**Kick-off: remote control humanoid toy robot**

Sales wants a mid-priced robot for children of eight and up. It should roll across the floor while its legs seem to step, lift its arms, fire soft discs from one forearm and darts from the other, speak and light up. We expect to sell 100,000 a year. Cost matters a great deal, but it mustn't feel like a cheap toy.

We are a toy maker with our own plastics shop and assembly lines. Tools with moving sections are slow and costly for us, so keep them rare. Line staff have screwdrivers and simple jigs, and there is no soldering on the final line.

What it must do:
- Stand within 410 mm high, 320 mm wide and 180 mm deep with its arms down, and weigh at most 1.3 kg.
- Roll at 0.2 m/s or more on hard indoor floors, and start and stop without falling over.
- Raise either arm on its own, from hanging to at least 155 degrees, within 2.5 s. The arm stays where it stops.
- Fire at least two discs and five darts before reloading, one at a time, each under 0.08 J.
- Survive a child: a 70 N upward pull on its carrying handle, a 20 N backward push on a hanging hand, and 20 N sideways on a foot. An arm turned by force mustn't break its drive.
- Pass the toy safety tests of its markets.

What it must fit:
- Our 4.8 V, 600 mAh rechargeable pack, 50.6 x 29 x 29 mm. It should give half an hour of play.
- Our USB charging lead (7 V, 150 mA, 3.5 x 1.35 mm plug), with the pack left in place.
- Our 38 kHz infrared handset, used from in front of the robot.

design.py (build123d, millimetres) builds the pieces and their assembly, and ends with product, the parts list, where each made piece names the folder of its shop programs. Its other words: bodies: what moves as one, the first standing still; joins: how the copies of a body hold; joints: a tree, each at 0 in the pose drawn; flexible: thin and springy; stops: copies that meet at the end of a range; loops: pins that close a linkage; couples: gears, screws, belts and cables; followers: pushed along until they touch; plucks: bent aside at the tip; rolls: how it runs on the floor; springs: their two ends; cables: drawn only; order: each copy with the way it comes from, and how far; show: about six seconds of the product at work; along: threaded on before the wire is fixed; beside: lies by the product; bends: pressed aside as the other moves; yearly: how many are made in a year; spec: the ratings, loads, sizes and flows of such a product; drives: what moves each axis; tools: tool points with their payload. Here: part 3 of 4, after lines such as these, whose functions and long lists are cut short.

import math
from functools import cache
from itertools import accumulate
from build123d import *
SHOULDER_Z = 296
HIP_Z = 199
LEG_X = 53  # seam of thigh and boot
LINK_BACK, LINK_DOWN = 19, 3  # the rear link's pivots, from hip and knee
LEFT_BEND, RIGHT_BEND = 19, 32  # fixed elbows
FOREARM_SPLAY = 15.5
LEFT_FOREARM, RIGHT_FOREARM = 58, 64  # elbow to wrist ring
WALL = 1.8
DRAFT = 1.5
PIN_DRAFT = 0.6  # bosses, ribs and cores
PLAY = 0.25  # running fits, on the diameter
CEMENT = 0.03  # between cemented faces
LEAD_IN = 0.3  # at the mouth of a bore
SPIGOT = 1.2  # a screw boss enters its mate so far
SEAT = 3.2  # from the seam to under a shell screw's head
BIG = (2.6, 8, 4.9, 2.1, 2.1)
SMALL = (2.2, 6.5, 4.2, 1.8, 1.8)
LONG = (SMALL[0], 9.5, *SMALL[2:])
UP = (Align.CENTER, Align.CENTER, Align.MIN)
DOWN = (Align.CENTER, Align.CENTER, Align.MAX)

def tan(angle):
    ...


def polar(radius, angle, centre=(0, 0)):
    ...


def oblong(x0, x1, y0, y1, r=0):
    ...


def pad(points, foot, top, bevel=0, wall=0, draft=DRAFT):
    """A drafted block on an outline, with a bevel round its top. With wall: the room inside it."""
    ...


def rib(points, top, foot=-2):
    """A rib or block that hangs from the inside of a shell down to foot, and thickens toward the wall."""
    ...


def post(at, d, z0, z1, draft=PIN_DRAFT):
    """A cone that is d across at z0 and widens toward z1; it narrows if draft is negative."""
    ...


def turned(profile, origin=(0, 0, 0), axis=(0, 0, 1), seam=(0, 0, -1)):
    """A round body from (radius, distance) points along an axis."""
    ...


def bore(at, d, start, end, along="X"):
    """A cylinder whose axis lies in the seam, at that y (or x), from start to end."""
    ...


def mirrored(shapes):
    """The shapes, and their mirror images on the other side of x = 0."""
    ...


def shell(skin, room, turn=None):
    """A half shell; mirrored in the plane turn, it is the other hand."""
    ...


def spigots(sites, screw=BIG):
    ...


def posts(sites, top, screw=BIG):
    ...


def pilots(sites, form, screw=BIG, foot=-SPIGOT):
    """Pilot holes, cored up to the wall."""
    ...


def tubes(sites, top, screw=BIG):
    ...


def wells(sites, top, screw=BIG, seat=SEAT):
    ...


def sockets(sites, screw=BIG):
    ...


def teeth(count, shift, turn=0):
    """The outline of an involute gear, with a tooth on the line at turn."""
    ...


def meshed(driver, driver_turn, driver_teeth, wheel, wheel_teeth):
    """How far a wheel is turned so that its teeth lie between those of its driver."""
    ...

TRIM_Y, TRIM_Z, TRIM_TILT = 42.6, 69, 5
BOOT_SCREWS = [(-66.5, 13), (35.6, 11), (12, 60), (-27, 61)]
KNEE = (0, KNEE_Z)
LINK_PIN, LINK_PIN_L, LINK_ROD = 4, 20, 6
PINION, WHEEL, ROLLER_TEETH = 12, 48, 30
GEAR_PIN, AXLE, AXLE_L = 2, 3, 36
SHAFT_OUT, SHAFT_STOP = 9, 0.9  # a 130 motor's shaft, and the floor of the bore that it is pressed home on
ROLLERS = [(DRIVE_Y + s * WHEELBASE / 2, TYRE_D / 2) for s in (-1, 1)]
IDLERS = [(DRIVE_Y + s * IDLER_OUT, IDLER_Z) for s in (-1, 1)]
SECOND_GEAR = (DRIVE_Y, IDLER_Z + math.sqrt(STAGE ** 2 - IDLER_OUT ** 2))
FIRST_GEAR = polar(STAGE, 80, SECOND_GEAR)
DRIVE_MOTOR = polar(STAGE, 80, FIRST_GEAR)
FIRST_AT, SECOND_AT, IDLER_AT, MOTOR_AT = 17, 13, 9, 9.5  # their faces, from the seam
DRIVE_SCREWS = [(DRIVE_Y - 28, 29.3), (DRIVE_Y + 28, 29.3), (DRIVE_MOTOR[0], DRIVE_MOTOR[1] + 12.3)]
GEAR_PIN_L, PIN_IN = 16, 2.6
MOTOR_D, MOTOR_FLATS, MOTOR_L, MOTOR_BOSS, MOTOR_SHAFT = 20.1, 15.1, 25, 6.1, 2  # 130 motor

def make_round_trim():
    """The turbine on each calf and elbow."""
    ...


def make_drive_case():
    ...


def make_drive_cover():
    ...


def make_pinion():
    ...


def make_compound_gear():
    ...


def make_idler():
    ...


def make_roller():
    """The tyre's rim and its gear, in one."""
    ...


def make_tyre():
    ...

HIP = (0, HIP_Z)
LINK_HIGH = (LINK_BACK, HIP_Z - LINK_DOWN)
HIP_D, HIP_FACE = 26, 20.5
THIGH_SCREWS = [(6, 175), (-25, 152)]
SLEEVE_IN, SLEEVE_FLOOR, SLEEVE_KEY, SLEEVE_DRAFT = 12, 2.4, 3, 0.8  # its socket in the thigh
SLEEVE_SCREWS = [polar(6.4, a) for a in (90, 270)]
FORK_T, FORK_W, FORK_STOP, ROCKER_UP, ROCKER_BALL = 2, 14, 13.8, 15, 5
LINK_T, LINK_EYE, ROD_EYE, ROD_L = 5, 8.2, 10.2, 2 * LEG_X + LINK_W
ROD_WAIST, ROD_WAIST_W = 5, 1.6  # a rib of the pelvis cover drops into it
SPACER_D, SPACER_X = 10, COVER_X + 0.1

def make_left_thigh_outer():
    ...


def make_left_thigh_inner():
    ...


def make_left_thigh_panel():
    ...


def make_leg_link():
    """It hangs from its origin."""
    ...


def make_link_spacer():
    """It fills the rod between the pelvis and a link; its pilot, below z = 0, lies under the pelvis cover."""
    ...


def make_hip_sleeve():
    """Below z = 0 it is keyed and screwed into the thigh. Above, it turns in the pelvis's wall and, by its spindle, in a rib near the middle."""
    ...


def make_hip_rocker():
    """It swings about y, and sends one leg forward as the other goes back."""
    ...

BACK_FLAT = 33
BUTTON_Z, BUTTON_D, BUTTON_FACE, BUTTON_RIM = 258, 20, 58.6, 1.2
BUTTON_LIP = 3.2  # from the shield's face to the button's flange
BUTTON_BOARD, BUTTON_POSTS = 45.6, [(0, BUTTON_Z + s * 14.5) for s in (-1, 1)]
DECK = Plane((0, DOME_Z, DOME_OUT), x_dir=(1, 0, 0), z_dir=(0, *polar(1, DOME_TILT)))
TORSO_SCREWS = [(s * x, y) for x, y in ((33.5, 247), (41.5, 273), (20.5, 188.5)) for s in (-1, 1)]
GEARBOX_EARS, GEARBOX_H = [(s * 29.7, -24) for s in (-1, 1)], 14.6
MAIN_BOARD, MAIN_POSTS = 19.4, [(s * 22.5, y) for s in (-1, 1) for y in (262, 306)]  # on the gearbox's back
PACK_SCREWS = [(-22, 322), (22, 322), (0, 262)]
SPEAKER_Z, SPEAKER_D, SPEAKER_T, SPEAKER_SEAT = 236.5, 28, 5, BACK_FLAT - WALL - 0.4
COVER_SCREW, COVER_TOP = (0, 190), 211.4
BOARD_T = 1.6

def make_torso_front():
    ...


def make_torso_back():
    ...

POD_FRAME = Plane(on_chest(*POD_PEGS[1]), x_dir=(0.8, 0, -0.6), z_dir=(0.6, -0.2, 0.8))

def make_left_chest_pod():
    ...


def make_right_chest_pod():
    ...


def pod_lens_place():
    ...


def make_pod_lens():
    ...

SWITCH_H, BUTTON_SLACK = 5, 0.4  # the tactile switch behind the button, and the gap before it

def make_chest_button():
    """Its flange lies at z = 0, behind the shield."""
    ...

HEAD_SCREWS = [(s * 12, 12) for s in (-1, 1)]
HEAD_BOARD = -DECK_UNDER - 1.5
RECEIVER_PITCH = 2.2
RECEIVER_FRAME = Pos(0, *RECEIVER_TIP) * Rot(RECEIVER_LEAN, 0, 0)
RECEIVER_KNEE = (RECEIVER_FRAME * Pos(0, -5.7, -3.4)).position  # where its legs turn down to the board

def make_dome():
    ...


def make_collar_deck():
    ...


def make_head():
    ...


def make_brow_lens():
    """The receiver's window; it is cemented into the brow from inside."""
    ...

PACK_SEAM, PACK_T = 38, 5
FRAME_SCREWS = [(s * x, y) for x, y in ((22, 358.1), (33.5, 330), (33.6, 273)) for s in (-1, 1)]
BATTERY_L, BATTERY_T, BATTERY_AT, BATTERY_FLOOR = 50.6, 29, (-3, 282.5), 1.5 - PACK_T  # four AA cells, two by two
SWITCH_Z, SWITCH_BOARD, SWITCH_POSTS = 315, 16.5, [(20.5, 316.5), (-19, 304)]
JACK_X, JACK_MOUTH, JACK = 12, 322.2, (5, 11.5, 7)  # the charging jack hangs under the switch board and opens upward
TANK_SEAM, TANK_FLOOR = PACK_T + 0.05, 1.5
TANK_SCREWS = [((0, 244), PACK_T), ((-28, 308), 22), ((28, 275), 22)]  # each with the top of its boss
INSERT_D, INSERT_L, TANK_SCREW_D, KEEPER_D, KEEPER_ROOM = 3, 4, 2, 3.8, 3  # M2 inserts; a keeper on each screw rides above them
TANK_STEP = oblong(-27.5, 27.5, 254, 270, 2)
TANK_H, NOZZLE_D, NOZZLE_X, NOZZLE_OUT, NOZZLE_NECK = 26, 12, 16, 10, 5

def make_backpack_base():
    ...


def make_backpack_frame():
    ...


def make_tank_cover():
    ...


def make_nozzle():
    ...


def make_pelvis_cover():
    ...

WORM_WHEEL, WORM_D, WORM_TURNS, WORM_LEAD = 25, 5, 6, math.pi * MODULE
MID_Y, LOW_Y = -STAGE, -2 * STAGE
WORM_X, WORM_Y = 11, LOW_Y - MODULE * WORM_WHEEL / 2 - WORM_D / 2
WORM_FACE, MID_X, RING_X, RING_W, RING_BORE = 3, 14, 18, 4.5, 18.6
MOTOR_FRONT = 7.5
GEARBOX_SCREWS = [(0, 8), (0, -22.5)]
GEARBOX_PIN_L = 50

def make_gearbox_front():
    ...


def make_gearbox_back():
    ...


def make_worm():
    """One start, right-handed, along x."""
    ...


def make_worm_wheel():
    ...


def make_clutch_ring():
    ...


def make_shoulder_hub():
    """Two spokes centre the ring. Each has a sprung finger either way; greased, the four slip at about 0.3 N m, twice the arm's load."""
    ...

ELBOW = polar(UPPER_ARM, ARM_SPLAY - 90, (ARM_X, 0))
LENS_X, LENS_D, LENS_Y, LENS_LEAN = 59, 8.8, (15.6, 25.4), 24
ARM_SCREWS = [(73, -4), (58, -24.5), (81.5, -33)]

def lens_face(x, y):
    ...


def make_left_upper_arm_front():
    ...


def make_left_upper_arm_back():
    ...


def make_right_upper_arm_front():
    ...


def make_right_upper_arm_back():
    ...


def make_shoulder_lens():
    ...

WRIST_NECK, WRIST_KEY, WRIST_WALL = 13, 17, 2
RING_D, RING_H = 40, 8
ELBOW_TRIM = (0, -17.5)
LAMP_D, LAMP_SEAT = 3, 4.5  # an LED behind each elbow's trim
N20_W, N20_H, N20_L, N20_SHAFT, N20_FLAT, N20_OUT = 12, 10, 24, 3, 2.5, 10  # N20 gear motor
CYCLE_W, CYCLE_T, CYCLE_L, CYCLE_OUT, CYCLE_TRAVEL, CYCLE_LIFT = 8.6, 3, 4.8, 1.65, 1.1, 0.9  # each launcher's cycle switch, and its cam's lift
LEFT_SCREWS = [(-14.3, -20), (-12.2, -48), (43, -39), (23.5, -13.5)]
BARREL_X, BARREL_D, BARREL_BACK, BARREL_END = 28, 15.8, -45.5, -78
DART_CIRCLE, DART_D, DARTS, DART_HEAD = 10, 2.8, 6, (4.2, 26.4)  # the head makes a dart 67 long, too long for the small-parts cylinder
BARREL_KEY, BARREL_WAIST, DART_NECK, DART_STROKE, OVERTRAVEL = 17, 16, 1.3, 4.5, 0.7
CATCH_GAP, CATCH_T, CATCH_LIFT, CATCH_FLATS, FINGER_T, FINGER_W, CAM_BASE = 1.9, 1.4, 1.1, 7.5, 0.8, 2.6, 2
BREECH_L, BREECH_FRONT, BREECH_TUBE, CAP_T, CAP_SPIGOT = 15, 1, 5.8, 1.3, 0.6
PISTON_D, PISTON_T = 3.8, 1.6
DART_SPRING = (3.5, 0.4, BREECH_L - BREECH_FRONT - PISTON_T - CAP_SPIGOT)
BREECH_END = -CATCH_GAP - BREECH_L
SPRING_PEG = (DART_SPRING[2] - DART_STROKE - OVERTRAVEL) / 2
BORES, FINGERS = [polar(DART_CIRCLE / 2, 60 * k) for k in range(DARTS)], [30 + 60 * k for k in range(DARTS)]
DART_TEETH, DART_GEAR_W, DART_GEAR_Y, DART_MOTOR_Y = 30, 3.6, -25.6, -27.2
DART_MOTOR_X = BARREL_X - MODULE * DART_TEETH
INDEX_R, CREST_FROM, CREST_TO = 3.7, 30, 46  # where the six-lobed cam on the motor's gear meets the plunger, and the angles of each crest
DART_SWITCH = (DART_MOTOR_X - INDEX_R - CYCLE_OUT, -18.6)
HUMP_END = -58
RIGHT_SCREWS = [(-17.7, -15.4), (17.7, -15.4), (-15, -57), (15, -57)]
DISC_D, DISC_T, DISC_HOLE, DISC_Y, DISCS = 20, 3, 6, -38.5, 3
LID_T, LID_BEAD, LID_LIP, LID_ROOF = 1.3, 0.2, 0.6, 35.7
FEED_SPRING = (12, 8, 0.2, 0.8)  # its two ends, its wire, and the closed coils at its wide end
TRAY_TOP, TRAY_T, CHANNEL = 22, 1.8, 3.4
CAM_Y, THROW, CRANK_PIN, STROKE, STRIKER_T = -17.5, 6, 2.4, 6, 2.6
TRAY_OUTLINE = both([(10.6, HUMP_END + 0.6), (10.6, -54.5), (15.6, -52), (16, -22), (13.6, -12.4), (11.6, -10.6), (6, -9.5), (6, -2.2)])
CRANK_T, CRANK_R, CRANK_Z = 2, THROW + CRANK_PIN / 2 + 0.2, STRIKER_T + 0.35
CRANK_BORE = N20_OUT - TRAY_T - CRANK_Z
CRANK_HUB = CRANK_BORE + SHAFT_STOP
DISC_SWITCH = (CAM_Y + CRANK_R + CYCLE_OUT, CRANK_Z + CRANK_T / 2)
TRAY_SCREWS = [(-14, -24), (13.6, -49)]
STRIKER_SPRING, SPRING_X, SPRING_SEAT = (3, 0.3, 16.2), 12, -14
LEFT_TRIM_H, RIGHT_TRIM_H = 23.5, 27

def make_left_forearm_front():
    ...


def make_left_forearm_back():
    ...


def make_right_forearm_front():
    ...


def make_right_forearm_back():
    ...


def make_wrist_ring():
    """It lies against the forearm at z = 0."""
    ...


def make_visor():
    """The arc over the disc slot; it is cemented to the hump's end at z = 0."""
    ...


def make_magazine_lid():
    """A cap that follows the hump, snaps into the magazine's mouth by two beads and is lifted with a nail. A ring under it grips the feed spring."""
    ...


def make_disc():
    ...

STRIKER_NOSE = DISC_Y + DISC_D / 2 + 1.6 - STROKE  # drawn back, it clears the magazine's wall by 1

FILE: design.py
STRIKER_TAIL, STRIKER_SIDE, STRIKER_WING = CAM_Y - 3, DISC_D / 2 - 0.1, 3.8
STRIKER_EAR = SPRING_SEAT - STRIKER_SPRING[2]


def make_disc_tray():
    """The launcher's floor at z = 0, with rails and stops above and the motor's socket below."""
    rail, high = DISC_D / 2 + 0.4, CHANNEL - 0.2
    with BuildPart() as tray:
        with BuildSketch():
            Polygon(*TRAY_OUTLINE, align=None)
            with Locations(*TRAY_SCREWS):
                Circle(SMALL[0] / 2 + 0.1, mode=Mode.SUBTRACT)
            with Locations((0, CAM_Y)):
                Circle(2.15, mode=Mode.SUBTRACT)
        extrude(amount=-TRAY_T)
        with BuildSketch():
            guide = STRIKER_SIDE + PLAY / 2  # the striker runs between the left rail and, on the right, a rail beside its ear and one beside its prong
            for x0, x1, y0, y1 in ((-rail - 1.2, -rail, -53, STRIKER_NOSE), (-rail - 1.2, -guide, STRIKER_NOSE - 0.5, STRIKER_TAIL), (rail, rail + 3, -46, STRIKER_NOSE),
                                   (rail, guide + STRIKER_WING + 1.2, STRIKER_NOSE - 1.3, STRIKER_NOSE), (guide + STRIKER_WING, guide + STRIKER_WING + 1.2, STRIKER_NOSE, STRIKER_EAR + STROKE + 0.6),
                                   (guide, rail + 2.6, SPRING_SEAT, SPRING_SEAT + 1.3), (guide, guide + 1.3, SPRING_SEAT, SPRING_SEAT + 3), (-rail - 1.2, -8, STRIKER_TAIL + STROKE + 0.5, STRIKER_TAIL + STROKE + 2)):
                Polygon(*[p[:2] for p in oblong(x0, x1, y0, y1)], align=None)
        extrude(amount=high, taper=0.6)
        add(mirrored([post((rail + 0.35, DISC_Y - 3.4), 2.5, 0, high, -9)]))  # they pinch the disc, so that it can't slip out by itself
        face, level = DISC_SWITCH
        add(mirrored([pad(oblong(3.2, CYCLE_W / 2 + 1.3, face, face + CYCLE_L + 1.3, 0.8), 0, level + 0.6, draft=0.6)]))  # the cycle switch's cradle
        add(pad(oblong(-CYCLE_W / 2 - CEMENT, CYCLE_W / 2 + CEMENT, face - 1, face + CYCLE_L + CEMENT), level - CYCLE_T / 2, 8, draft=-0.6), mode=Mode.SUBTRACT)
        add(pad(oblong(-N20_W / 2 - 1.5, N20_W / 2 + 1.5, CAM_Y - N20_H / 2 - 1.5, CAM_Y + N20_H / 2 + 1.5, 1), -TRAY_T, -TRAY_T - 7, draft=1))
        add(pad(oblong(-N20_W / 2 - 0.05, N20_W / 2 + 0.05, CAM_Y - N20_H / 2 - 0.05, CAM_Y + N20_H / 2 + 0.05), -TRAY_T, -TRAY_T - 8, draft=-0.6), mode=Mode.SUBTRACT)
    return tray.part


def make_striker():
    """A fork round the crank, whose pin catches the finger on one prong. That prong always lies beside the spring's seat."""
    side, window, finger = STRIKER_SIDE, THROW + CRANK_PIN / 2 + 0.6, CAM_Y + 0.8
    with BuildPart() as striker:
        with BuildSketch():
            Polygon((-side, STRIKER_NOSE), (side + STRIKER_WING, STRIKER_NOSE), (side + STRIKER_WING, STRIKER_EAR), (side, STRIKER_EAR),
                    (side, SPRING_SEAT + 2), (side - 0.5, SPRING_SEAT + 3), (window, SPRING_SEAT + 3), (window - 1, finger + 2), (2.5, finger + 2),
                    (2.5, finger), (window, finger), (window, STRIKER_NOSE + 2.1), (-window, STRIKER_NOSE + 2.1), (-window, STRIKER_TAIL), (-side, STRIKER_TAIL), align=None)
        extrude(amount=STRIKER_T)
        add(turned([(1.05, STRIKER_EAR - 1), (1.05, SPRING_SEAT - STROKE - 1.2), (0.7, SPRING_SEAT - STROKE - 0.6)], (SPRING_X, 0, STRIKER_SPRING[0] / 2), (0, 1, 0)))  # it guides the spring
    return striker.part


def d_bore(play):
    """The section of an N20's D shaft, with its flat toward +y."""
    with BuildSketch() as section:
        Circle(N20_SHAFT / 2 + play)
        with Locations((0, N20_FLAT - N20_SHAFT / 2 + play)):
            Rectangle(4, 2, align=(Align.CENTER, Align.MIN), mode=Mode.SUBTRACT)
    return section.sketch


def d_mouth(z, way):
    """A funnel that leads a D shaft, flat and all, into its bore."""
    return turned([(N20_SHAFT / 2 + LEAD_IN, z), (0.9, z + 0.9 * way)])


def make_disc_crank():
    """Its pin hangs down into the striker, draws it back once a turn, and slips off. Then its lobe presses the cycle switch, and it parks as that lets go."""
    with BuildPart() as crank:
        with BuildSketch():
            Circle(CRANK_R)
            with Locations(polar(CRANK_R + CYCLE_LIFT - 5, 145)):
                Circle(5)
        extrude(amount=CRANK_T)
        add(post((0, 0), 5.6, 0, CRANK_HUB, -PIN_DRAFT))
        with Locations((0, -THROW)):
            Cylinder(CRANK_PIN / 2, STRIKER_T, align=DOWN)
        extrude(d_bore(-0.02), CRANK_BORE, mode=Mode.SUBTRACT)  # pressed home on the shaft's end
        add(d_mouth(0, 1), mode=Mode.SUBTRACT)
    return crank.part


def make_barrel_cluster():
    """Its back at z = 0; it points along +z. Six lugs keep the catches' room and hold the breech."""
    length, waist = BARREL_BACK - BARREL_END, (DART_D + 0.2) / 2
    with BuildPart() as barrels:
        with BuildSketch():
            with PolarLocations(0, DARTS):
                Polygon((7, -1.7), (8.9, -1.7), (8.9, 0.9), (7.8, 0.9), (7, 0.2), align=None)
        extrude(amount=-CATCH_GAP - 1.1, taper=1)
        add([post(at, BREECH_TUBE + 0.1, -CATCH_GAP, -5, 1) for at in BORES], mode=Mode.SUBTRACT)
        add(pad(oblong(-BARREL_KEY / 2, BARREL_KEY / 2, -BARREL_KEY / 2, BARREL_KEY / 2, 2), 0, 2))
        add([post(at, BARREL_D - DART_CIRCLE, 2, length, -0.55) for at in BORES] + [post((0, 0), 8.6, 2, length - 0.8, -0.55)])
        add([turned([(waist + abs(z - BARREL_WAIST) * tan(0.55), z) for z in (-1, BARREL_WAIST, length + 1)], (*at, 0)) for at in BORES], mode=Mode.SUBTRACT)
        add(post((0, 0), 4.4, length, 4, -0.55), mode=Mode.SUBTRACT)
        with BuildSketch():
            with PolarLocations(CAM_BASE + 1.1 + CATCH_LIFT / 2 + 0.05, DARTS, FINGERS[0]):
                SlotOverall(2.4 + CATCH_LIFT, 1.15)  # for the catches' keels
        extrude(amount=1, mode=Mode.SUBTRACT)
    return barrels.part


def hexagon(flats, corner):
    """Its flats lie toward the fingers."""
    return [(*polar(flats / math.cos(math.radians(30)), 60 * k), corner) for k in range(DARTS)]


CATCH_TOP, CATCH_RING = -0.15, BREECH_END + 1.3
CATCH_UNDER = CATCH_TOP - CATCH_T


def make_dart_catch():
    """Six sprung fingers on a ring. Each claw drops into a dart's neck; the cam pushes it out by its tip."""
    lean, tip, edge = (CATCH_UNDER - CATCH_RING) * tan(PIN_DRAFT), CAM_BASE + 0.15, DART_CIRCLE / 2 * math.cos(math.radians(30)) + DART_NECK / 2 + 0.1
    inner, half = CATCH_FLATS - lean, FINGER_W / 2 - lean
    with BuildPart() as finger:
        for z, x, y in ((CATCH_RING, CATCH_FLATS, FINGER_W / 2), (CATCH_UNDER, inner, half)):
            with BuildSketch(Plane.XY.offset(z)):
                Polygon(*[p[:2] for p in oblong(x, x + FINGER_T, -y, y)], align=None)
        loft()
        with BuildSketch(Plane.XY.offset(CATCH_UNDER)):
            Polygon((edge, -2.9), (edge + 1.4, -2.9), (inner, -half), (inner + FINGER_T, -half), (inner + FINGER_T, half), (inner - 0.8, half), (edge + 0.8, 0.6), (tip + 0.6, 0.6), (tip + 0.6, -0.6), (edge, -0.6), align=None)
            with Locations((tip + 0.6, 0)):
                Circle(0.6)
        extrude(amount=CATCH_T)
        with BuildSketch(Plane.XY.offset(CATCH_TOP)):
            with Locations((tip + 1.05, 0)):
                SlotOverall(2, 0.95)  # keel
        extrude(amount=0.9)
    with BuildPart() as catch:
        add(pad(hexagon(CATCH_FLATS + 1.1, 3.6), CATCH_RING, BREECH_END + 0.1, draft=PIN_DRAFT))
        add(pad(hexagon(CATCH_FLATS, 2.5), CATCH_RING, BREECH_END, draft=-PIN_DRAFT), mode=Mode.SUBTRACT)
        add([Rot(0, 0, a) * finger.part for a in FINGERS])
    return catch.part


def make_breech():
    """Its front at z = 0; each pocket opens to the rear and ends in a ledge that stops the piston."""
    with BuildPart() as breech:
        add([post(at, BREECH_TUBE, 0, -BREECH_L, 0.5) for at in BORES] + [post((0, 0), 8, 0, -BREECH_L, 0.5)])
        mouth = (DART_D + PLAY) / 2
        add([turned([(mouth + 0.3, 0), (mouth, -0.3), (mouth, -BREECH_FRONT)], (*at, 0)) for at in BORES], mode=Mode.SUBTRACT)
        add([post(at, PISTON_D + 0.2, -BREECH_FRONT, -BREECH_L, 0.5) for at in BORES] + [post((0, 0), N20_SHAFT + 0.55, 0, -BREECH_L, 0.5)], mode=Mode.SUBTRACT)
    return breech.part


def make_breech_cap():
    """It is cemented to the breech at z = 0; its pegs seat the springs and stop the pistons."""
    with BuildPart() as cap:
        add(pad(hexagon(CATCH_FLATS + 1.1, 3.6), 0, -CAP_T))
        add([turned([(PISTON_D / 2 + 0.19, 0), (PISTON_D / 2 + 0.15, CAP_SPIGOT), (1.25, CAP_SPIGOT), (1.1, CAP_SPIGOT + SPRING_PEG)], (*at, 0)) for at in BORES])
        Cylinder((N20_SHAFT + PLAY + 0.1) / 2, 10, mode=Mode.SUBTRACT)
    return cap.part

def make_dart_piston():
    """Its face at z = 0."""
    with BuildPart() as piston:
        with BuildSketch(Plane.XZ):
            Polygon((0, 0), (PISTON_D / 2, 0), (PISTON_D / 2, -PISTON_T), (1.25, -PISTON_T), (1.1, -PISTON_T - SPRING_PEG), (0, -PISTON_T - SPRING_PEG), align=None)
        revolve(axis=Axis.Z)
    return piston.part


def make_dart_cam():
    """Its lobe trips one catch each sixth of a turn. The cycle switch parks it between two, with all six shut."""
    shaft, crest = DART_GEAR_Y - BARREL_BACK, CAM_BASE + 0.15 + CATCH_LIFT
    ramp = [polar(CAM_BASE, -25), polar((CAM_BASE + crest) / 2, -6), polar(crest, 14)]
    drop = [polar(r, FINGERS[0] - math.degrees(math.asin(0.8 / r))) for r in (crest, 1)]
    with BuildPart() as cam:
        with BuildSketch(Plane.XY.offset(0.2 - CATCH_GAP)):
            with BuildLine():
                ThreePointArc(*ramp)
                Polyline(ramp[-1], *drop, ramp[0])
            make_face()
            Circle(CAM_BASE)
        extrude(amount=CATCH_GAP - 0.4)
        add(turned([(N20_SHAFT / 2 - LEAD_IN, -shaft - DART_GEAR_W), (N20_SHAFT / 2, LEAD_IN - shaft - DART_GEAR_W), (N20_SHAFT / 2, 2 - shaft), (N20_SHAFT / 2 + 0.15, 0.3 - CATCH_GAP)]))
        with Locations((0, N20_FLAT - N20_SHAFT / 2, -shaft)):
            Box(4, 2, 5, align=(Align.CENTER, Align.MIN, Align.MAX), mode=Mode.SUBTRACT)
    return cam.part


DART_TAIL = CATCH_GAP + BREECH_FRONT + DART_STROKE + CATCH_UNDER
DART_SHANK = DART_TAIL - CATCH_UNDER + BARREL_BACK - BARREL_END + OVERTRAVEL


def make_dart():
    """Along x from its tail, whose cone lifts the claw on the way in."""
    shank, neck, (head, long) = DART_D / 2, DART_NECK / 2, DART_HEAD
    waist, nose = DART_TAIL + CATCH_T + OVERTRAVEL, DART_SHANK + long
    with BuildPart() as dart:
        with BuildSketch():
            with BuildLine():
                Polyline((nose, 0), (0, 0), (0, 0.5), (1.7, shank), (DART_TAIL, shank), (DART_TAIL, neck), (waist, neck), (waist + 1, shank), (DART_SHANK, shank), (DART_SHANK + 0.8, head / 2), (nose - head / 2, head / 2))
                TangentArc((nose - head / 2, head / 2), (nose, 0), tangent=(1, 0))
            make_face()
        revolve(axis=Axis.X)
        add([pad(oblong(DART_SHANK + 3, nose - 4, -0.6, 0.6), s * 0.5, s * head, draft=-1) for s in (-1, 1)], mode=Mode.SUBTRACT)
    return dart.part


def make_dart_gear():
    with BuildPart() as gear:
        extrude(teeth(DART_TEETH, 0), DART_GEAR_W, dir=(0, 0, 1))
        extrude(d_bore(-0.035), 4, mode=Mode.SUBTRACT)  # pressed against the end of the cam's flat
        add(d_mouth(DART_GEAR_W, -1), mode=Mode.SUBTRACT)
    return gear.part


def make_dart_pinion():
    """The motor's gear. Its six lobes press the cycle switch once for each dart; their steep backs let it go as the catch drops shut."""
    deep, crest = N20_OUT + DART_MOTOR_Y - DART_GEAR_Y, INDEX_R + CYCLE_LIFT
    lobes = [(*polar(r, 90 + 60 * k + a), corner) for k in range(DARTS) for r, a, corner in ((INDEX_R - 0.2, 0, 0.5), (crest, CREST_FROM, 1.5), (crest, CREST_TO, 0.5))]
    with BuildPart() as gear:
        extrude(teeth(DART_TEETH, 0), DART_GEAR_W, dir=(0, 0, 1))
        add(pad(lobes, DART_GEAR_W, deep + SHAFT_STOP, draft=0.55))
        extrude(d_bore(-0.035), deep, mode=Mode.SUBTRACT)  # pressed home on the shaft's end
        add(d_mouth(0, 1), mode=Mode.SUBTRACT)
    return gear.part


# ---------------------------------------------------------------- claw: the forearm's end at the origin, z along the thumb's pivot
RING_GAP = 0.15
ROOT_Y = -RING_H - RING_GAP - 0.05
HAND_BACK = [(13, ROOT_Y), (14.5, -20, 25), (11.5, -32, 6), (-1.5, -31), (-1.5, ROOT_Y)]
PALM = [(4, ROOT_Y - 0.2), (4, -24.5), (-9, -25.5, 6), (-16, -17, 8), (-14.5, ROOT_Y - 0.2)]
# the left claw is open, the right one a fist: outer fingers, their hollow, middle finger, its hollow
CLAW = ([(12, -25.5, 3), (13, -34, 8), (6, -45, 10), (-7, -50.5), (-11.5, -43.5), (-3.5, -37.5, 4), (-2.2, -25.5, 3)],
        [(9.4, -27.4), (10.2, -34), (4.4, -42.8), (-6.4, -47.8), (-8.4, -44.4), (-1.4, -38.8), (0, -27.4)],
        [(8.5, -40), (-1, -53, 10), (-20, -52, 1), (-21, -45.5, 1), (-10, -45, 8), (1, -36)],
        [(-3, -45.6), (-5, -50.8), (-18.4, -50.2), (-19, -47.3), (-9, -47)])
FIST = ([(12, -25.5, 3), (13.5, -33, 6), (7, -40.5, 8), (-12.5, -42.5), (-14, -35.5), (-3.5, -33.5, 3), (-2.2, -25.5, 3)],
        [(9.4, -27.4), (10.8, -33), (5.6, -38.5), (-11, -40.4), (-11.7, -37), (-1.6, -35), (0, -27.4)],
        [(10, -35), (5.5, -42, 6), (-16.5, -44, 1), (-17.5, -37.5, 1), (-10, -36.5), (1, -34)],
        [(-3, -37.4), (-4, -41), (-15, -42), (-15.5, -39.2), (-9, -38.4)])
THUMB_AT, THUMB_W, THUMB_PIN, THUMB_HUB, THUMB_OPEN = (-7.5, -16.6), 10, 7.4, 6, 30
THUMB_GAP = 0.3
THUMB = [(-3, 4.5), (-14, -1.5, 5), (-19.5, -10.5, 4), (-17, -20.5, 1), (-12, -19.5, 1), (-13, -12, 3), (-8.5, -7, 3), (0, -5)]
THUMB_ROOM = [(-6, 1), (-12.8, -2.8), (-17.6, -10.6), (-15.8, -18.4), (-13.8, -18), (-14.6, -11.4), (-9.4, -5.6), (-5.4, -4.2)]
HAND_SCREWS = [THUMB_AT, (5.4, -32.5)]


@cache
def hand_form(left, front):
    knuckles, knuckle_room, finger, finger_room = CLAW if left else FIST
    square = lambda side, y0, y1, wall: pad(oblong(-side / 2, side / 2, y0, y1), 0, side / 2, 0, wall, 0.6)
    with BuildPart() as skin:
        add([pad(HAND_BACK, 0, 14, 1.5), pad(knuckles, 0, 16, 1.2), pad(finger, 0, 6, 0.8), pad(PALM, 0, 10.5, 1.5)])
        add([square(WRIST_KEY, ROOT_Y - 1, -0.15, 0), square(WRIST_NECK, -1, 3, 0), square(WRIST_KEY, WRIST_WALL + 0.1, WRIST_WALL + 2, 0)])
        add(post(THUMB_AT, 9.6, 9, 12, -10))
        form = skin.part
        if front:
            add([turned([(3, 11), (2.6, 12.8), (1.5, 13.4)], (*THUMB_AT, 0)), *spigots(HAND_SCREWS, SMALL)])
        else:
            add(wells(HAND_SCREWS, 20, SMALL), mode=Mode.SUBTRACT)
    with BuildPart() as room:
        add([pad(HAND_BACK, 0, 14, 1.5, 1.6), pad(PALM, 0, 10.5, 1.5, 1.6), pad(knuckle_room, -1, 14.2), pad(finger_room, -1, 4.4)])
        add(pad(oblong(-4.6, 4.6, ROOT_Y - 4, WRIST_WALL + 3), -1, 4.6))
        add(pad([(-20, -9.6), (-20, -29), (-4, -29), (0, -22), (0, -9.6)], -1, THUMB_W / 2))
        stops = [polar(math.hypot(8, 2.7), a, THUMB_AT) for a in (15 + math.degrees(math.atan2(2.7, 8)), 15 - THUMB_OPEN - math.degrees(math.atan2(2.7, 8)))]
        add([post(THUMB_AT, THUMB_PIN - 0.3, -2, 20, 0.5), post(THUMB_AT, 10.4, THUMB_W / 2, 20), *(rib(oblong(x - 1.4, x + 1.4, *sorted((y - s * 1.4, y + s * 4.4)), 1.3), 20) for (x, y), s in zip(stops, (1, -1)))], mode=Mode.SUBTRACT)
        add(posts(HAND_SCREWS[1:], 20, SMALL) if front else tubes(HAND_SCREWS[1:], 20, SMALL), mode=Mode.SUBTRACT)
        if not (left or front):
            add(rib([(6, -29), (12, -29), (12, -39), (4, -39), (4, -34)], 20), mode=Mode.SUBTRACT)  # it joins the well to the wall
        add(pilots(HAND_SCREWS, form, SMALL) if front else sockets(HAND_SCREWS, SMALL))
        if not front:  # the pivot's halves stay apart, so that its screw squeezes the thumb's hub
            add([post(THUMB_AT, THUMB_PIN + 0.2, -1, THUMB_GAP, 0), post(THUMB_AT, 2 * SMALL[0] - 0.16, 0, SPIGOT + THUMB_GAP, 0)])
    return skin.part, room.part


def make_left_hand_front():
    return shell(*hand_form(True, True))


def make_left_hand_back():
    return shell(*hand_form(True, False), turn=Plane.XY)


def make_right_hand_front():
    return shell(*hand_form(False, True))


def make_right_hand_back():
    return shell(*hand_form(False, False), turn=Plane.XY)


def make_thumb():
    """Its lug lies between two stops in the hand."""
    with BuildPart() as thumb:
        add([pad(THUMB, 0, THUMB_W / 2 - 0.3, 0.8), post((0, 0), 2 * THUMB_HUB, 0, THUMB_W / 2, -1.5), Rot(0, 0, 15) * pad(oblong(4, 9.5, -1.25, 1.25), 0, 3, draft=0.6)])
        mirror(about=Plane.XY)
        add([post((0, 0), THUMB_PIN, 0, s * THUMB_W, 1) for s in (-1, 1)] + [pad(THUMB_ROOM, -THUMB_W / 2, THUMB_W / 2 - 2)], mode=Mode.SUBTRACT)
    return thumb.part


# ---------------------------------------------------------------- boards
MAIN_W, MAIN_H, MAIN_Z = 54, 58, 286
HEAD_BOARD_SIZE, HEAD_BOARD_Y = (42.6, 35), -1.5
BUTTON_BOARD_SIZE, SWITCH_BOARD_SIZE = (12, 35), (48, 20.6)
SWITCH_BOARD_Z = 310.2
MAIN_HOLES = [(x, y - MAIN_Z) for x, y in MAIN_POSTS]
HEAD_HOLES = [(x, y - HEAD_BOARD_Y) for x, y in HEAD_SCREWS]
BUTTON_HOLES = [(x, y - BUTTON_Z) for x, y in BUTTON_POSTS]
SWITCH_HOLES = [(-x, y - SWITCH_BOARD_Z) for x, y in SWITCH_POSTS]
BOARD_HOLE, BOARD_CORNER = 2.4, 2
# side-entry sockets on the main board's edges, seen from behind: where the mouth is, and the way it faces
SOCKETS = {"head": (-2, MAIN_H / 2, 90), "button": (-13, MAIN_H / 2, 90),
           "left arm": (-MAIN_W / 2, 6, 180), "right arm": (MAIN_W / 2, 6, 0), "left shoulder": (-MAIN_W / 2, -7, 180), "right shoulder": (MAIN_W / 2, -7, 0),
           "left boot": (-15.5, -MAIN_H / 2, 270), "speaker": (-7.5, -MAIN_H / 2, 270), "right boot": (15.5, -MAIN_H / 2, 270)}
SUPPLY_PADS, SUPPLY_PITCH = (11, 25), 3.96
HEAD_SOCKET, BUTTON_PADS = (0, HEAD_BOARD_SIZE[1] / 2), (0, 8)
# on the switch board: the battery's socket faces the user; the main board's is underneath
BATTERY_SOCKET, SUPPLY_SOCKET = (-SWITCH_BOARD_SIZE[0] / 2, -5, 180), (SWITCH_BOARD_SIZE[0] / 2, 4.5, 0)
SWITCH_AT, SWITCH_PITCH = (0, SWITCH_Z - SWITCH_BOARD_Z), 4.7
JACK_AT = (-JACK_X, JACK_MOUTH - SWITCH_BOARD_Z)
THERMISTOR_D = 2.4
THERMISTOR_AT = (0, BATTERY_AT[1] + (BATTERY_T + THERMISTOR_D) / 2 + 0.1 - SWITCH_BOARD_Z)  # between the board's edge and the battery


def bare_board(size, holes):
    with BuildPart() as board:
        with BuildSketch():
            RectangleRounded(*size, BOARD_CORNER)
            with Locations(*holes):
                Circle(BOARD_HOLE / 2, mode=Mode.SUBTRACT)
        extrude(amount=BOARD_T)
    return board.part


def make_main_board():
    return bare_board((MAIN_W, MAIN_H), MAIN_HOLES)


def make_head_board():
    return bare_board(HEAD_BOARD_SIZE, HEAD_HOLES)


def make_button_board():
    return bare_board(BUTTON_BOARD_SIZE, BUTTON_HOLES)


def make_switch_board():
    return bare_board(SWITCH_BOARD_SIZE, SWITCH_HOLES)


# ---------------------------------------------------------------- springs
def coil(outer, wire, length):
    with BuildPart() as spring:
        with BuildSketch():
            Circle(outer / 2)
            Circle(outer / 2 - wire, mode=Mode.SUBTRACT)
        extrude(amount=length)
    return spring.part


def make_dart_spring():
    return coil(*DART_SPRING)


def make_striker_spring():
    return coil(*STRIKER_SPRING)


# ---------------------------------------------------------------- bought parts
SLIDE_TRAVEL, BUTTON_TRAVEL = 4, 0.25


def tapping_screw(d, length, head, high, pilot):
    with BuildPart() as screw:
        with BuildSketch(Plane.XZ):
            Polygon((0, -length), (d / 10, -length), (d / 2, 0.8 * d - length), (d / 2, 0), (head / 2, 0), (head / 2, 0.58 * high), (head / 3, high), (0, high), align=None)
        revolve(axis=Axis.Z)
        with BuildSketch(Plane.XY.offset(high)):
            Rectangle(d, d / 4)
            Rectangle(d / 4, d)
        extrude(amount=-0.6 * high, mode=Mode.SUBTRACT)
    return screw.part


def dowel(d, length):
    with BuildPart() as pin:
        Cylinder(d / 2, length, align=UP)
        chamfer(pin.edges().filter_by(GeomType.CIRCLE), d / 10)
    return pin.part


def make_motor():
    """130 size; its front at z = 0."""
    with BuildPart() as motor:
        with BuildSketch():
            Circle(MOTOR_D / 2)
            Rectangle(MOTOR_D + 1, MOTOR_FLATS, mode=Mode.INTERSECT)
        extrude(amount=-MOTOR_L)
        fillet(motor.faces().sort_by(Axis.Z)[-1].edges(), 0.9)
        Cylinder(MOTOR_BOSS / 2, 1.6, align=UP)
        Cylinder(MOTOR_SHAFT / 2 + 0.02, 5.2, mode=Mode.SUBTRACT)
        with Locations((0, 0, -MOTOR_L)):
            Cylinder(MOTOR_BOSS / 2, 1.5, align=DOWN)
            with GridLocations(MOTOR_D * 0.66, 0, 2, 1):
                Box(0.4, 2, 3, align=DOWN)  # terminals
    return motor.part


def make_motor_shaft():
    with BuildPart() as shaft:
        with Locations((0, 0, -2.5)):
            Cylinder(MOTOR_SHAFT / 2, SHAFT_OUT + 2.5, align=UP)
        chamfer(shaft.edges().group_by(Axis.Z)[-1], 0.2)
    return shaft.part


def make_gear_motor():
    """N20 size; the gearbox's front at z = 0."""
    with BuildPart() as motor:
        Box(N20_W, N20_H, 9, align=DOWN)
        with BuildSketch():
            Circle(N20_W / 2 - 0.05)
            Rectangle(N20_W + 1, N20_H, mode=Mode.INTERSECT)
        extrude(amount=-N20_L)
        Cylinder(2, 0.8, align=UP)
        Cylinder(N20_SHAFT / 2 + 0.03, 9, mode=Mode.SUBTRACT)
        with Locations((0, 0, -N20_L)):
            Cylinder(2.5, 1, align=DOWN)
            with GridLocations(8, 0, 2, 1):
                Box(0.4, 1.8, 3, align=DOWN)  # terminals
    return motor.part


def make_gear_motor_shaft():
    with BuildPart() as shaft:
        with Locations((0, 0, -4.4)):
            Cylinder(N20_SHAFT / 2, N20_OUT + 4.4, align=UP)
        chamfer(shaft.edges().group_by(Axis.Z)[-1], LEAD_IN)
        with Locations((0, N20_FLAT - N20_SHAFT / 2, 1)):
            Box(4, 2, 10, align=(Align.CENTER, Align.MIN, Align.MIN), mode=Mode.SUBTRACT)
    return shaft.part


def make_link_rod():
    with BuildPart() as rod:
        add(dowel(LINK_ROD, ROD_L))
        with BuildSketch(Plane.XY.offset(ROD_L / 2)):
            Circle(LINK_ROD)
            Circle(ROD_WAIST / 2, mode=Mode.SUBTRACT)
        extrude(amount=ROD_WAIST_W / 2, both=True, mode=Mode.SUBTRACT)
    return rod.part


def make_tank_screw():
    """ISO 7045 M2 x 8."""
    with BuildPart() as screw:
        add(turned([(0.75, -8), (1, -7.76), (1, 0), (2, 0), (2, 0.72), (1.2, 1.6)]))
        with BuildSketch(Plane.XY.offset(1.6)):
            Rectangle(2, 0.5)
            Rectangle(0.5, 2)
        extrude(amount=-1, mode=Mode.SUBTRACT)
    return screw.part


def make_insert():
    return coil(INSERT_D, (INSERT_D - TANK_SCREW_D) / 2, -INSERT_L)


def make_screw_keeper():
    return coil(KEEPER_D, (KEEPER_D - TANK_SCREW_D) / 2, 0.4)


def make_feed_spring():
    """Conical, so that it packs flat, and soft, so that the stack doesn't brake a struck disc; its wide end at z = 0. Free, it ends just above the striker."""
    wide, narrow, wire, closed = FEED_SPRING
    fitted = LID_ROOF - TRAY_TOP - STRIKER_T - 0.1 - DISCS * DISC_T
    with BuildPart() as spring:
        with BuildSketch(Plane.XZ):
            Polygon((wide / 2, 0), (wide / 2, -closed), (narrow / 2, -fitted), (narrow / 2 - wire, -fitted), (narrow / 2 - wire, wire - fitted), (wide / 2 - wire, wire - closed), (wide / 2 - wire, 0), align=None)
        revolve(axis=Axis.Z)
    return spring.part


def make_battery():
    """Four AA cells, two by two, in shrink film; they lie along x on z = 0."""
    with BuildPart() as battery:
        with BuildSketch(Plane.YZ):
            with Locations((0, BATTERY_T / 2)):
                RectangleRounded(BATTERY_T, BATTERY_T, BATTERY_T / 4)
        extrude(amount=BATTERY_L / 2, both=True)
    return battery.part


def make_charging_jack():
    """For a 3.5 x 1.35 plug. It stands on z = 0, with its mouth at y = 0."""
    with BuildPart() as jack:
        Box(*JACK, align=(Align.CENTER, Align.MAX, Align.MIN))
        add(Pos(0, 0, 4) * bore(0, 3.8, -9, 0, "Y"), mode=Mode.SUBTRACT)
        add(Pos(0, 0, 4) * bore(0, 1.3, -9, -1, "Y"))
    return jack.part


def make_thermistor():
    """Its legs lie on z = 0; its bead hangs over the board's edge, against the battery."""
    with BuildPart() as thermistor:
        with Locations((0, 0, 0.2)):
            Sphere(THERMISTOR_D / 2)
        for x in (-0.6, 0.6):
            with Locations((x, 0, 0)):
                Box(0.4, 4, 0.4, align=(Align.CENTER, Align.MIN, Align.MIN))
    return thermistor.part


def make_receiver():
    """TSOP382 on its own long legs, in the deck's axes."""
    with BuildPart() as receiver:
        with Locations(RECEIVER_FRAME * Pos(0, -0.725, -3.4)):
            Box(5, 6.95, 2.8)
        with Locations(RECEIVER_FRAME * Pos(0, 0, -2.1)):
            Sphere(2.1)
        for x in (-RECEIVER_PITCH, 0, RECEIVER_PITCH):
            with Locations(RECEIVER_FRAME * Pos(x, -4.9, -3.4)):
                Box(0.5, 2, 0.4)
            with Locations((x, RECEIVER_KNEE.Y, HEAD_BOARD)):
                Box(0.5, 0.4, RECEIVER_KNEE.Z - HEAD_BOARD, align=UP)
    return receiver.part


def make_lamp():
    """3 mm LED; its flange stands on z = 0."""
    with BuildPart() as lamp:
        add(turned([(1.9, 0), (1.9, 1), (LAMP_D / 2, 1), (LAMP_D / 2, 3.66)]))
        with Locations((0, 0, 3.66)):
            Sphere(LAMP_D / 2, arc_size1=0, align=UP)
        with GridLocations(2.5, 0, 2, 1):
            Box(0.5, 0.5, 4, align=DOWN)
    return lamp.part


def make_cycle_switch():
    """Its plunger stands out of z = 0."""
    with BuildPart() as switch:
        Box(CYCLE_W, CYCLE_T, CYCLE_L, align=DOWN)
        Cylinder(0.85, 1.5 + CYCLE_TRAVEL, align=DOWN, mode=Mode.SUBTRACT)
        with Locations((-2.5, 0, -CYCLE_L), (2.5, 0, -CYCLE_L)):
            Box(0.8, 0.4, 2, align=DOWN)  # terminals
    return switch.part


def make_cycle_switch_plunger():
    with BuildPart() as plunger:
        with Locations((0, 0, -1.5)):
            Cylinder(0.8, CYCLE_OUT + 1.45, align=UP)
        fillet(plunger.edges().group_by(Axis.Z)[-1], 0.75)
    return plunger.part


def make_speaker():
    """Its rim at z = 0, its magnet above."""
    with BuildPart() as speaker:
        with BuildSketch(Plane.XZ):
            Polygon((0, 1), (SPEAKER_D / 2 - 1.5, 0.4), (SPEAKER_D / 2 - 1.5, 0), (SPEAKER_D / 2, 0), (SPEAKER_D / 2, 2), (8, 3), (7, SPEAKER_T), (0, SPEAKER_T), align=None)
        revolve(axis=Axis.Z)
    return speaker.part


def make_slide_switch():
    with BuildPart() as switch:
        Box(12.7, 6.9, 5.5, align=UP)
        with Locations((0, 0, 3)):
            Box(4 + SLIDE_TRAVEL, 4.1, 3, align=UP, mode=Mode.SUBTRACT)
    return switch.part


def make_slide_switch_lever():
    """Switched on."""
    with BuildPart() as lever:
        with Locations((SLIDE_TRAVEL / 2, 0, 3.03)):
            Box(4, 4, 11.5, align=UP)
        with Locations(*[(SLIDE_TRAVEL / 2 + x, 0, 14.53) for x in (-1.1, 0, 1.1)]):
            Box(0.5, 4, 0.6, mode=Mode.SUBTRACT)
    return lever.part


def make_tactile_switch():
    with BuildPart() as switch:
        Box(6, 6, 3.5, align=UP)
        with Locations((0, 0, 2)):
            Cylinder(1.8, 2, align=UP, mode=Mode.SUBTRACT)
    return switch.part


def make_tactile_switch_plunger():
    with BuildPart() as plunger:
        with Locations((0, 0, 2 + BUTTON_TRAVEL)):
            Cylinder(1.75, SWITCH_H - 2 - BUTTON_TRAVEL, align=UP)
    return plunger.part


# ---------------------------------------------------------------- where things stand; 1 is the robot's left, -1 its right
SIDES = (1, -1)
OVER = Rot(180, 0, 0)
ROUND_ABOUT = {1: Location(), -1: Rot(0, 180, 0)}
TORSO = Location(Plane.XZ)
SHOULDER = TORSO * Pos(0, SHOULDER_Z)
ON_DECK = TORSO * Location(DECK)
BACKPACK = TORSO * Pos(0, 0, -PACK_SEAM)
LEG = {s: Location(Plane.YZ.offset(s * LEG_X)) for s in SIDES}
TRAIN = {s: SHOULDER * Rot(0, 90 * s, 0) for s in SIDES}
FOREARM = {s: SHOULDER * Pos(s * ELBOW[0], ELBOW[1]) * Rot(-bend, 0, 0) * Rot(0, 0, s * FOREARM_SPLAY) for s, bend in zip(SIDES, (LEFT_BEND, RIGHT_BEND))}
HAND = {1: FOREARM[1] * Pos(0, -LEFT_FOREARM), -1: FOREARM[-1] * Pos(0, -RIGHT_FOREARM) * Rot(0, -90, 0)}
BARRELS = FOREARM[1] * Pos(BARREL_X, BARREL_BACK) * Rot(90, 0, 0)
PISTONS = [BARRELS * Pos(*at, -CATCH_GAP - BREECH_FRONT) for at in BORES]
DART_COILS = [BARRELS * Pos(*at, BREECH_END + CAP_SPIGOT) for at in BORES]
DART_LEAN = math.degrees(math.atan2((DART_HEAD[0] - DART_D) / 2, DART_SHANK - 0.9))
LOOSE_DARTS = [Pos(s * 28, 66 + 5 * k, DART_D / 2 - 0.03) * Rot(0, 0, 90 - 90 * s) * Rot(0, -DART_LEAN, 0) for s in SIDES for k in range(DARTS // 2)]
DART_MOTOR = FOREARM[1] * Pos(DART_MOTOR_X, DART_MOTOR_Y) * Rot(-90, 0, 0) * Rot(0, 0, 90)
TRAY = FOREARM[-1] * Pos(0, 0, TRAY_TOP)
DISC_MOTOR = TRAY * Pos(0, CAM_Y, -TRAY_T)
STRIKER_COIL = TRAY * Pos(SPRING_X, SPRING_SEAT, STRIKER_SPRING[0] / 2 + 0.05) * Rot(90, 0, 0)
BOOT_MOTORS = [LEG[s] * Pos(*DRIVE_MOTOR, MOTOR_AT) for s in SIDES]
ARM_MOTORS = [SHOULDER * Pos(s * WORM_X, WORM_Y, MOTOR_FRONT) * OVER for s in SIDES]
AT_MAIN_BOARD = TORSO * Pos(0, MAIN_Z, -MAIN_BOARD) * ROUND_ABOUT[-1]
AT_HEAD_BOARD = ON_DECK * Pos(0, HEAD_BOARD_Y, HEAD_BOARD - BOARD_T)
AT_BUTTON_BOARD = TORSO * Pos(0, BUTTON_Z, BUTTON_BOARD - BOARD_T)
AT_SWITCH_BOARD = BACKPACK * Pos(0, SWITCH_BOARD_Z, -SWITCH_BOARD) * ROUND_ABOUT[-1]
AT_SWITCH = AT_SWITCH_BOARD * Pos(*SWITCH_AT, BOARD_T)
AT_SPEAKER = TORSO * Pos(0, SPEAKER_Z, -SPEAKER_SEAT)
AT_BATTERY = BACKPACK * Pos(*BATTERY_AT, -BATTERY_FLOOR) * ROUND_ABOUT[-1]
AT_TANK = BACKPACK * Pos(0, 0, -TANK_SEAM)
TRIMS = [*(LEG[s] * Pos(TRIM_Y, TRIM_Z) * Rot(0, 0, -TRIM_TILT) * Rot(0, 90, 0) for s in SIDES), *(FOREARM[s] * Pos(*ELBOW_TRIM, -high) * OVER for s, high in zip(SIDES, (LEFT_TRIM_H, RIGHT_TRIM_H)))]
ELBOW_LAMPS = [trim * Pos(0, 0, -LAMP_SEAT - 1) for trim in TRIMS[2:]]
CYCLE_SWITCHES = [FOREARM[1] * Pos(*DART_SWITCH) * Rot(0, 90, 0), TRAY * Pos(0, *DISC_SWITCH) * Rot(90, 0, 0)]
TANK_BOSSES = [BACKPACK * Pos(*at, -top) * OVER for at, top in TANK_SCREWS]
LENSES = [SHOULDER * Pos(s * LENS_X, y, lens_face(0, y) + 0.62) * Rot(-LENS_LEAN, 0, 0) for s in SIDES for y in LENS_Y]
PODS, POD_LENSES = ([TORSO * Location(Plane((s * p.origin.X, p.origin.Y, p.origin.Z), (p.x_dir.X, s * p.x_dir.Y, s * p.x_dir.Z), (s * p.z_dir.X, p.z_dir.Y, p.z_dir.Z))) for s in SIDES]
                    for p in (POD_FRAME, pod_lens_place()))

# every gear is turned so that its teeth lie between its neighbour's
FIRST_TURN = meshed(SECOND_GEAR, 0, WHEEL, FIRST_GEAR, PINION)
PINION_TURN = meshed(FIRST_GEAR, FIRST_TURN, WHEEL, DRIVE_MOTOR, PINION)
IDLER_TURNS = [meshed(SECOND_GEAR, 0, PINION, at, WHEEL) for at in IDLERS]
ROLLER_TURNS = [meshed(idler, turn, WHEEL, at, ROLLER_TEETH) for idler, turn, at in zip(IDLERS, IDLER_TURNS, ROLLERS)]
MID_TURN = meshed((0, 0), 0, WHEEL, (0, MID_Y), PINION)
LOW_TURN = meshed((0, MID_Y), MID_TURN, WHEEL, (0, LOW_Y), PINION)
WORM_TURN = (LOW_TURN + 90) * WORM_WHEEL + 180
COMPOUND_GEARS = [*(LEG[s] * Pos(*at, face) * Rot(0, 0, turn) * OVER for s in SIDES for at, face, turn in ((FIRST_GEAR, FIRST_AT, FIRST_TURN), (SECOND_GEAR, SECOND_AT, 0))),
                  *(TRAIN[s] * Pos(0, MID_Y, MID_X) * Rot(0, 0, MID_TURN) for s in SIDES)]


def screws(frame, sites, z, side=-1):
    """Screws whose heads lie on that side of a seam, z from it."""
    return [frame * Pos(*at, side * z) * (OVER if side < 0 else Location()) for at in sites]


BIG_SCREWS = {
    **{("boot", s): screws(LEG[s], BOOT_SCREWS + [KNEE], SEAT, -s) for s in SIDES},
    **{("thigh", s): screws(LEG[s], THIGH_SCREWS, SEAT, -s) for s in SIDES},
    **{("upper arm", s): screws(SHOULDER, [(s * x, y) for x, y in ARM_SCREWS], SEAT) for s in SIDES},
    "gearbox ears": screws(SHOULDER, GEARBOX_EARS, WALL - GEARBOX_H),
    "torso": screws(TORSO, TORSO_SCREWS, SEAT),
    "pelvis": screws(TORSO, [COVER_SCREW], LINK_BACK + WALL),
    "backpack": screws(TORSO, PACK_SCREWS, BACK_FLAT + 1.5),
}
SMALL_SCREWS = {
    **{("drive", s): screws(LEG[s], DRIVE_SCREWS, SEAT) for s in SIDES},
    **{("forearm", s): screws(FOREARM[s], sites, SEAT) for s, sites in zip(SIDES, (LEFT_SCREWS, RIGHT_SCREWS))},
    **{("hand", s): screws(HAND[s], HAND_SCREWS, SEAT) for s in SIDES},
    "tray": screws(TRAY, TRAY_SCREWS, TRAY_T),
    "gearbox": screws(SHOULDER, GEARBOX_SCREWS, SEAT),
    "main board": screws(AT_MAIN_BOARD, MAIN_HOLES, BOARD_T, 1),
    "button board": screws(AT_BUTTON_BOARD, BUTTON_HOLES, 0),
    "switch board": screws(AT_SWITCH_BOARD, SWITCH_HOLES, BOARD_T, 1),
    "frame": screws(BACKPACK, FRAME_SCREWS, SEAT),
}
LONG_SCREWS = {
    "head": screws(AT_HEAD_BOARD, HEAD_HOLES, 0),
    **{("sleeve", s): screws(LEG[s] * Pos(*HIP), SLEEVE_SCREWS, SLEEVE_IN + SLEEVE_FLOOR - HIP_FACE, s) for s in SIDES},
}

if __name__ == "__main__":
    motor, motor_shaft, gear_motor, gear_motor_shaft = make_motor(), make_motor_shaft(), make_gear_motor(), make_gear_motor_shaft()
    round_trim, shoulder_lens, pod_lens, nozzle, disc = make_round_trim(), make_shoulder_lens(), make_pod_lens(), make_nozzle(), make_disc()
    drive_case, drive_cover, pinion, compound_gear, idler, roller, tyre = make_drive_case(), make_drive_cover(), make_pinion(), make_compound_gear(), make_idler(), make_roller(), make_tyre()
    worm, worm_wheel, clutch_ring, shoulder_hub, leg_link, hip_sleeve = make_worm(), make_worm_wheel(), make_clutch_ring(), make_shoulder_hub(), make_leg_link(), make_hip_sleeve()
    link_spacer, wrist_ring, thumb, dart_spring, dart_piston, dart = make_link_spacer(), make_wrist_ring(), make_thumb(), make_dart_spring(), make_dart_piston(), make_dart()
    lamp, cycle_switch, cycle_plunger, tank_screw, insert, screw_keeper = make_lamp(), make_cycle_switch(), make_cycle_switch_plunger(), make_tank_screw(), make_insert(), make_screw_keeper()
    big_screw, small_screw, long_screw = tapping_screw(*BIG), tapping_screw(*SMALL), tapping_screw(*LONG)
    gear_pin, axle, link_pin, gearbox_pin = dowel(GEAR_PIN, GEAR_PIN_L), dowel(AXLE, AXLE_L), dowel(LINK_PIN, LINK_PIN_L), dowel(GEAR_PIN, GEARBOX_PIN_L)
    assembly = Compound(children=[
        TORSO * make_torso_front(),  # Torso front-1
        TORSO * make_torso_back(),  # Torso back-1

        PODS[0] * make_left_chest_pod(),  # Left chest pod-1
        PODS[1] * make_right_chest_pod(),  # Right chest pod-1
        *[place * pod_lens for place in POD_LENSES],  # Pod lens
        TORSO * Pos(0, BUTTON_Z, BUTTON_FACE - BUTTON_LIP) * make_chest_button(),  # Chest button-1
        AT_BUTTON_BOARD * make_button_board(),  # Button board-1
        AT_BUTTON_BOARD * Pos(0, 0, BOARD_T) * make_tactile_switch(),  # Tactile switch-1
        AT_BUTTON_BOARD * Pos(0, 0, BOARD_T) * make_tactile_switch_plunger(),  # Tactile switch plunger-1
        ON_DECK * make_dome(),  # Dome-1
        ON_DECK * make_collar_deck(),  # Collar deck-1
        ON_DECK * make_head(),  # Head-1
        ON_DECK * make_brow_lens(),  # Brow lens-1
        ON_DECK * make_receiver(),  # Receiver-1
        AT_HEAD_BOARD * make_head_board(),  # Head board-1
        AT_MAIN_BOARD * make_main_board(),  # Main board-1
        AT_SPEAKER * make_speaker(),  # Speaker-1
        BACKPACK * make_backpack_base(),  # Backpack base-1
        BACKPACK * make_backpack_frame(),  # Backpack frame-1
        AT_SWITCH_BOARD * make_switch_board(),  # Switch board-1
        AT_SWITCH * make_slide_switch(),  # Slide switch-1
        AT_SWITCH * make_slide_switch_lever(),  # Slide switch lever-1
        AT_SWITCH_BOARD * Pos(*JACK_AT) * ROUND_ABOUT[-1] * make_charging_jack(),  # Charging jack-1
        AT_SWITCH_BOARD * Pos(*THERMISTOR_AT, BOARD_T) * make_thermistor(),  # Thermistor-1
        AT_BATTERY * make_battery(),  # Battery-1
        AT_TANK * make_tank_cover(),  # Tank cover-1
        *[place * Pos(0, 0, -KEEPER_ROOM) * insert for place in TANK_BOSSES],  # Insert
        *[place * Pos(0, 0, TANK_FLOOR + 0.05) * tank_screw for place in TANK_BOSSES],  # Tank screw
        *[place * Pos(0, 0, 0.1 - KEEPER_ROOM) * screw_keeper for place in TANK_BOSSES],  # Screw keeper
        *[AT_TANK * Pos(s * NOZZLE_X, TANK_STEP[0][1] + NOZZLE_OUT * tan(DRAFT), -NOZZLE_OUT) * Rot(90 + DRAFT, 0, 0) * nozzle for s in SIDES],  # Nozzle
        TORSO * Pos(0, 0, -LINK_BACK) * make_pelvis_cover(),  # Pelvis cover-1
        TORSO * Pos(0, HIP_Z + ROCKER_UP) * make_hip_rocker(),  # Hip rocker-1
        Location(Plane.YZ) * Pos(*LINK_HIGH, -ROD_L / 2) * make_link_rod(),  # Link rod-1
        *[Location(Plane.YZ) * Pos(*LINK_HIGH, s * SPACER_X) * ROUND_ABOUT[s] * link_spacer for s in SIDES],  # Link spacer
        SHOULDER * make_gearbox_front(),  # Gearbox front-1
        SHOULDER * make_gearbox_back(),  # Gearbox back-1
        *[TRAIN[1] * Pos(0, y, -GEARBOX_PIN_L / 2) * gearbox_pin for y in (MID_Y, LOW_Y)],  # Gearbox pin
        *[SHOULDER * Pos(s * WORM_X, WORM_Y) * Rot(0, 90, 0) * Rot(-s * WORM_TURN, 0, 0) * worm for s in SIDES],  # Worm
        *[TRAIN[s] * Pos(0, LOW_Y, WORM_X - WORM_FACE / 2) * Rot(0, 0, LOW_TURN) * worm_wheel for s in SIDES],  # Worm wheel
        *[TRAIN[s] * Pos(0, 0, RING_X) * clutch_ring for s in SIDES],  # Clutch ring
        *[TRAIN[s] * Pos(0, 0, RING_X) * shoulder_hub for s in SIDES],  # Shoulder hub
        SHOULDER * make_left_upper_arm_front(),  # Left upper arm front-1
        SHOULDER * make_left_upper_arm_back(),  # Left upper arm back-1
        SHOULDER * ROUND_ABOUT[-1] * make_right_upper_arm_front(),  # Right upper arm front-1
        SHOULDER * ROUND_ABOUT[-1] * make_right_upper_arm_back(),  # Right upper arm back-1
        *[place * shoulder_lens for place in LENSES],  # Shoulder lens
        FOREARM[1] * make_left_forearm_front(),  # Left forearm front-1
        FOREARM[1] * make_left_forearm_back(),  # Left forearm back-1
        BARRELS * make_barrel_cluster(),  # Barrel cluster-1
        BARRELS * Pos(0, 0, -CATCH_GAP) * make_breech(),  # Breech-1
        BARRELS * Pos(0, 0, BREECH_END) * make_breech_cap(),  # Breech cap-1
        BARRELS * make_dart_catch(),  # Dart catch-1
        BARRELS * make_dart_cam(),  # Dart cam-1
        *[place * dart_piston for place in PISTONS],  # Dart piston
        *[place * dart_spring for place in DART_COILS],  # Dart spring
        *[place * dart for place in LOOSE_DARTS],  # Dart
        BARRELS * Pos(0, 0, BARREL_BACK - DART_GEAR_Y - DART_GEAR_W) * make_dart_gear(),  # Dart gear-1
        DART_MOTOR * Pos(0, 0, DART_GEAR_Y - DART_MOTOR_Y) * make_dart_pinion(),  # Dart pinion-1
        FOREARM[-1] * make_right_forearm_front(),  # Right forearm front-1
        FOREARM[-1] * make_right_forearm_back(),  # Right forearm back-1
        FOREARM[-1] * Pos(0, HUMP_END + (TRAY_TOP + CHANNEL) * tan(DRAFT), TRAY_TOP + CHANNEL + 0.4) * Rot(90 - DRAFT, 0, 0) * make_visor(),  # Visor-1
        FOREARM[-1] * make_magazine_lid(),  # Magazine lid-1
        FOREARM[-1] * Pos(0, DISC_Y, LID_ROOF) * make_feed_spring(),  # Feed spring-1
        *[TRAY * Pos(0, DISC_Y, STRIKER_T + 0.1 + k * DISC_T) * disc for k in range(DISCS)],  # Disc
        TRAY * make_disc_tray(),  # Disc tray-1
        TRAY * Pos(0, 0, 0.05) * make_striker(),  # Striker-1
        STRIKER_COIL * make_striker_spring(),  # Striker spring-1
        TRAY * Pos(0, CAM_Y, CRANK_Z) * make_disc_crank(),  # Disc crank-1
        *[place * gear_motor for place in (DART_MOTOR, DISC_MOTOR)],  # Gear motor
        *[place * gear_motor_shaft for place in (DART_MOTOR, DISC_MOTOR)],  # Gear motor shaft
        *[place * cycle_switch for place in CYCLE_SWITCHES],  # Cycle switch
        *[place * cycle_plunger for place in CYCLE_SWITCHES],  # Cycle switch plunger
        *[place * lamp for place in ELBOW_LAMPS],  # Lamp
        *[HAND[s] * Pos(0, -RING_GAP) * Rot(90, 0, 0) * wrist_ring for s in SIDES],  # Wrist ring
        HAND[1] * make_left_hand_front(),  # Left hand front-1
        HAND[1] * make_left_hand_back(),  # Left hand back-1
        HAND[-1] * make_right_hand_front(),  # Right hand front-1
        HAND[-1] * make_right_hand_back(),  # Right hand back-1
        *[HAND[s] * Pos(*THUMB_AT) * thumb for s in SIDES],  # Thumb
        LEG[1] * make_left_thigh_outer(),  # Left thigh outer-1
        LEG[1] * make_left_thigh_inner(),  # Left thigh inner-1
        LEG[1] * make_left_thigh_panel(),  # Left thigh panel-1
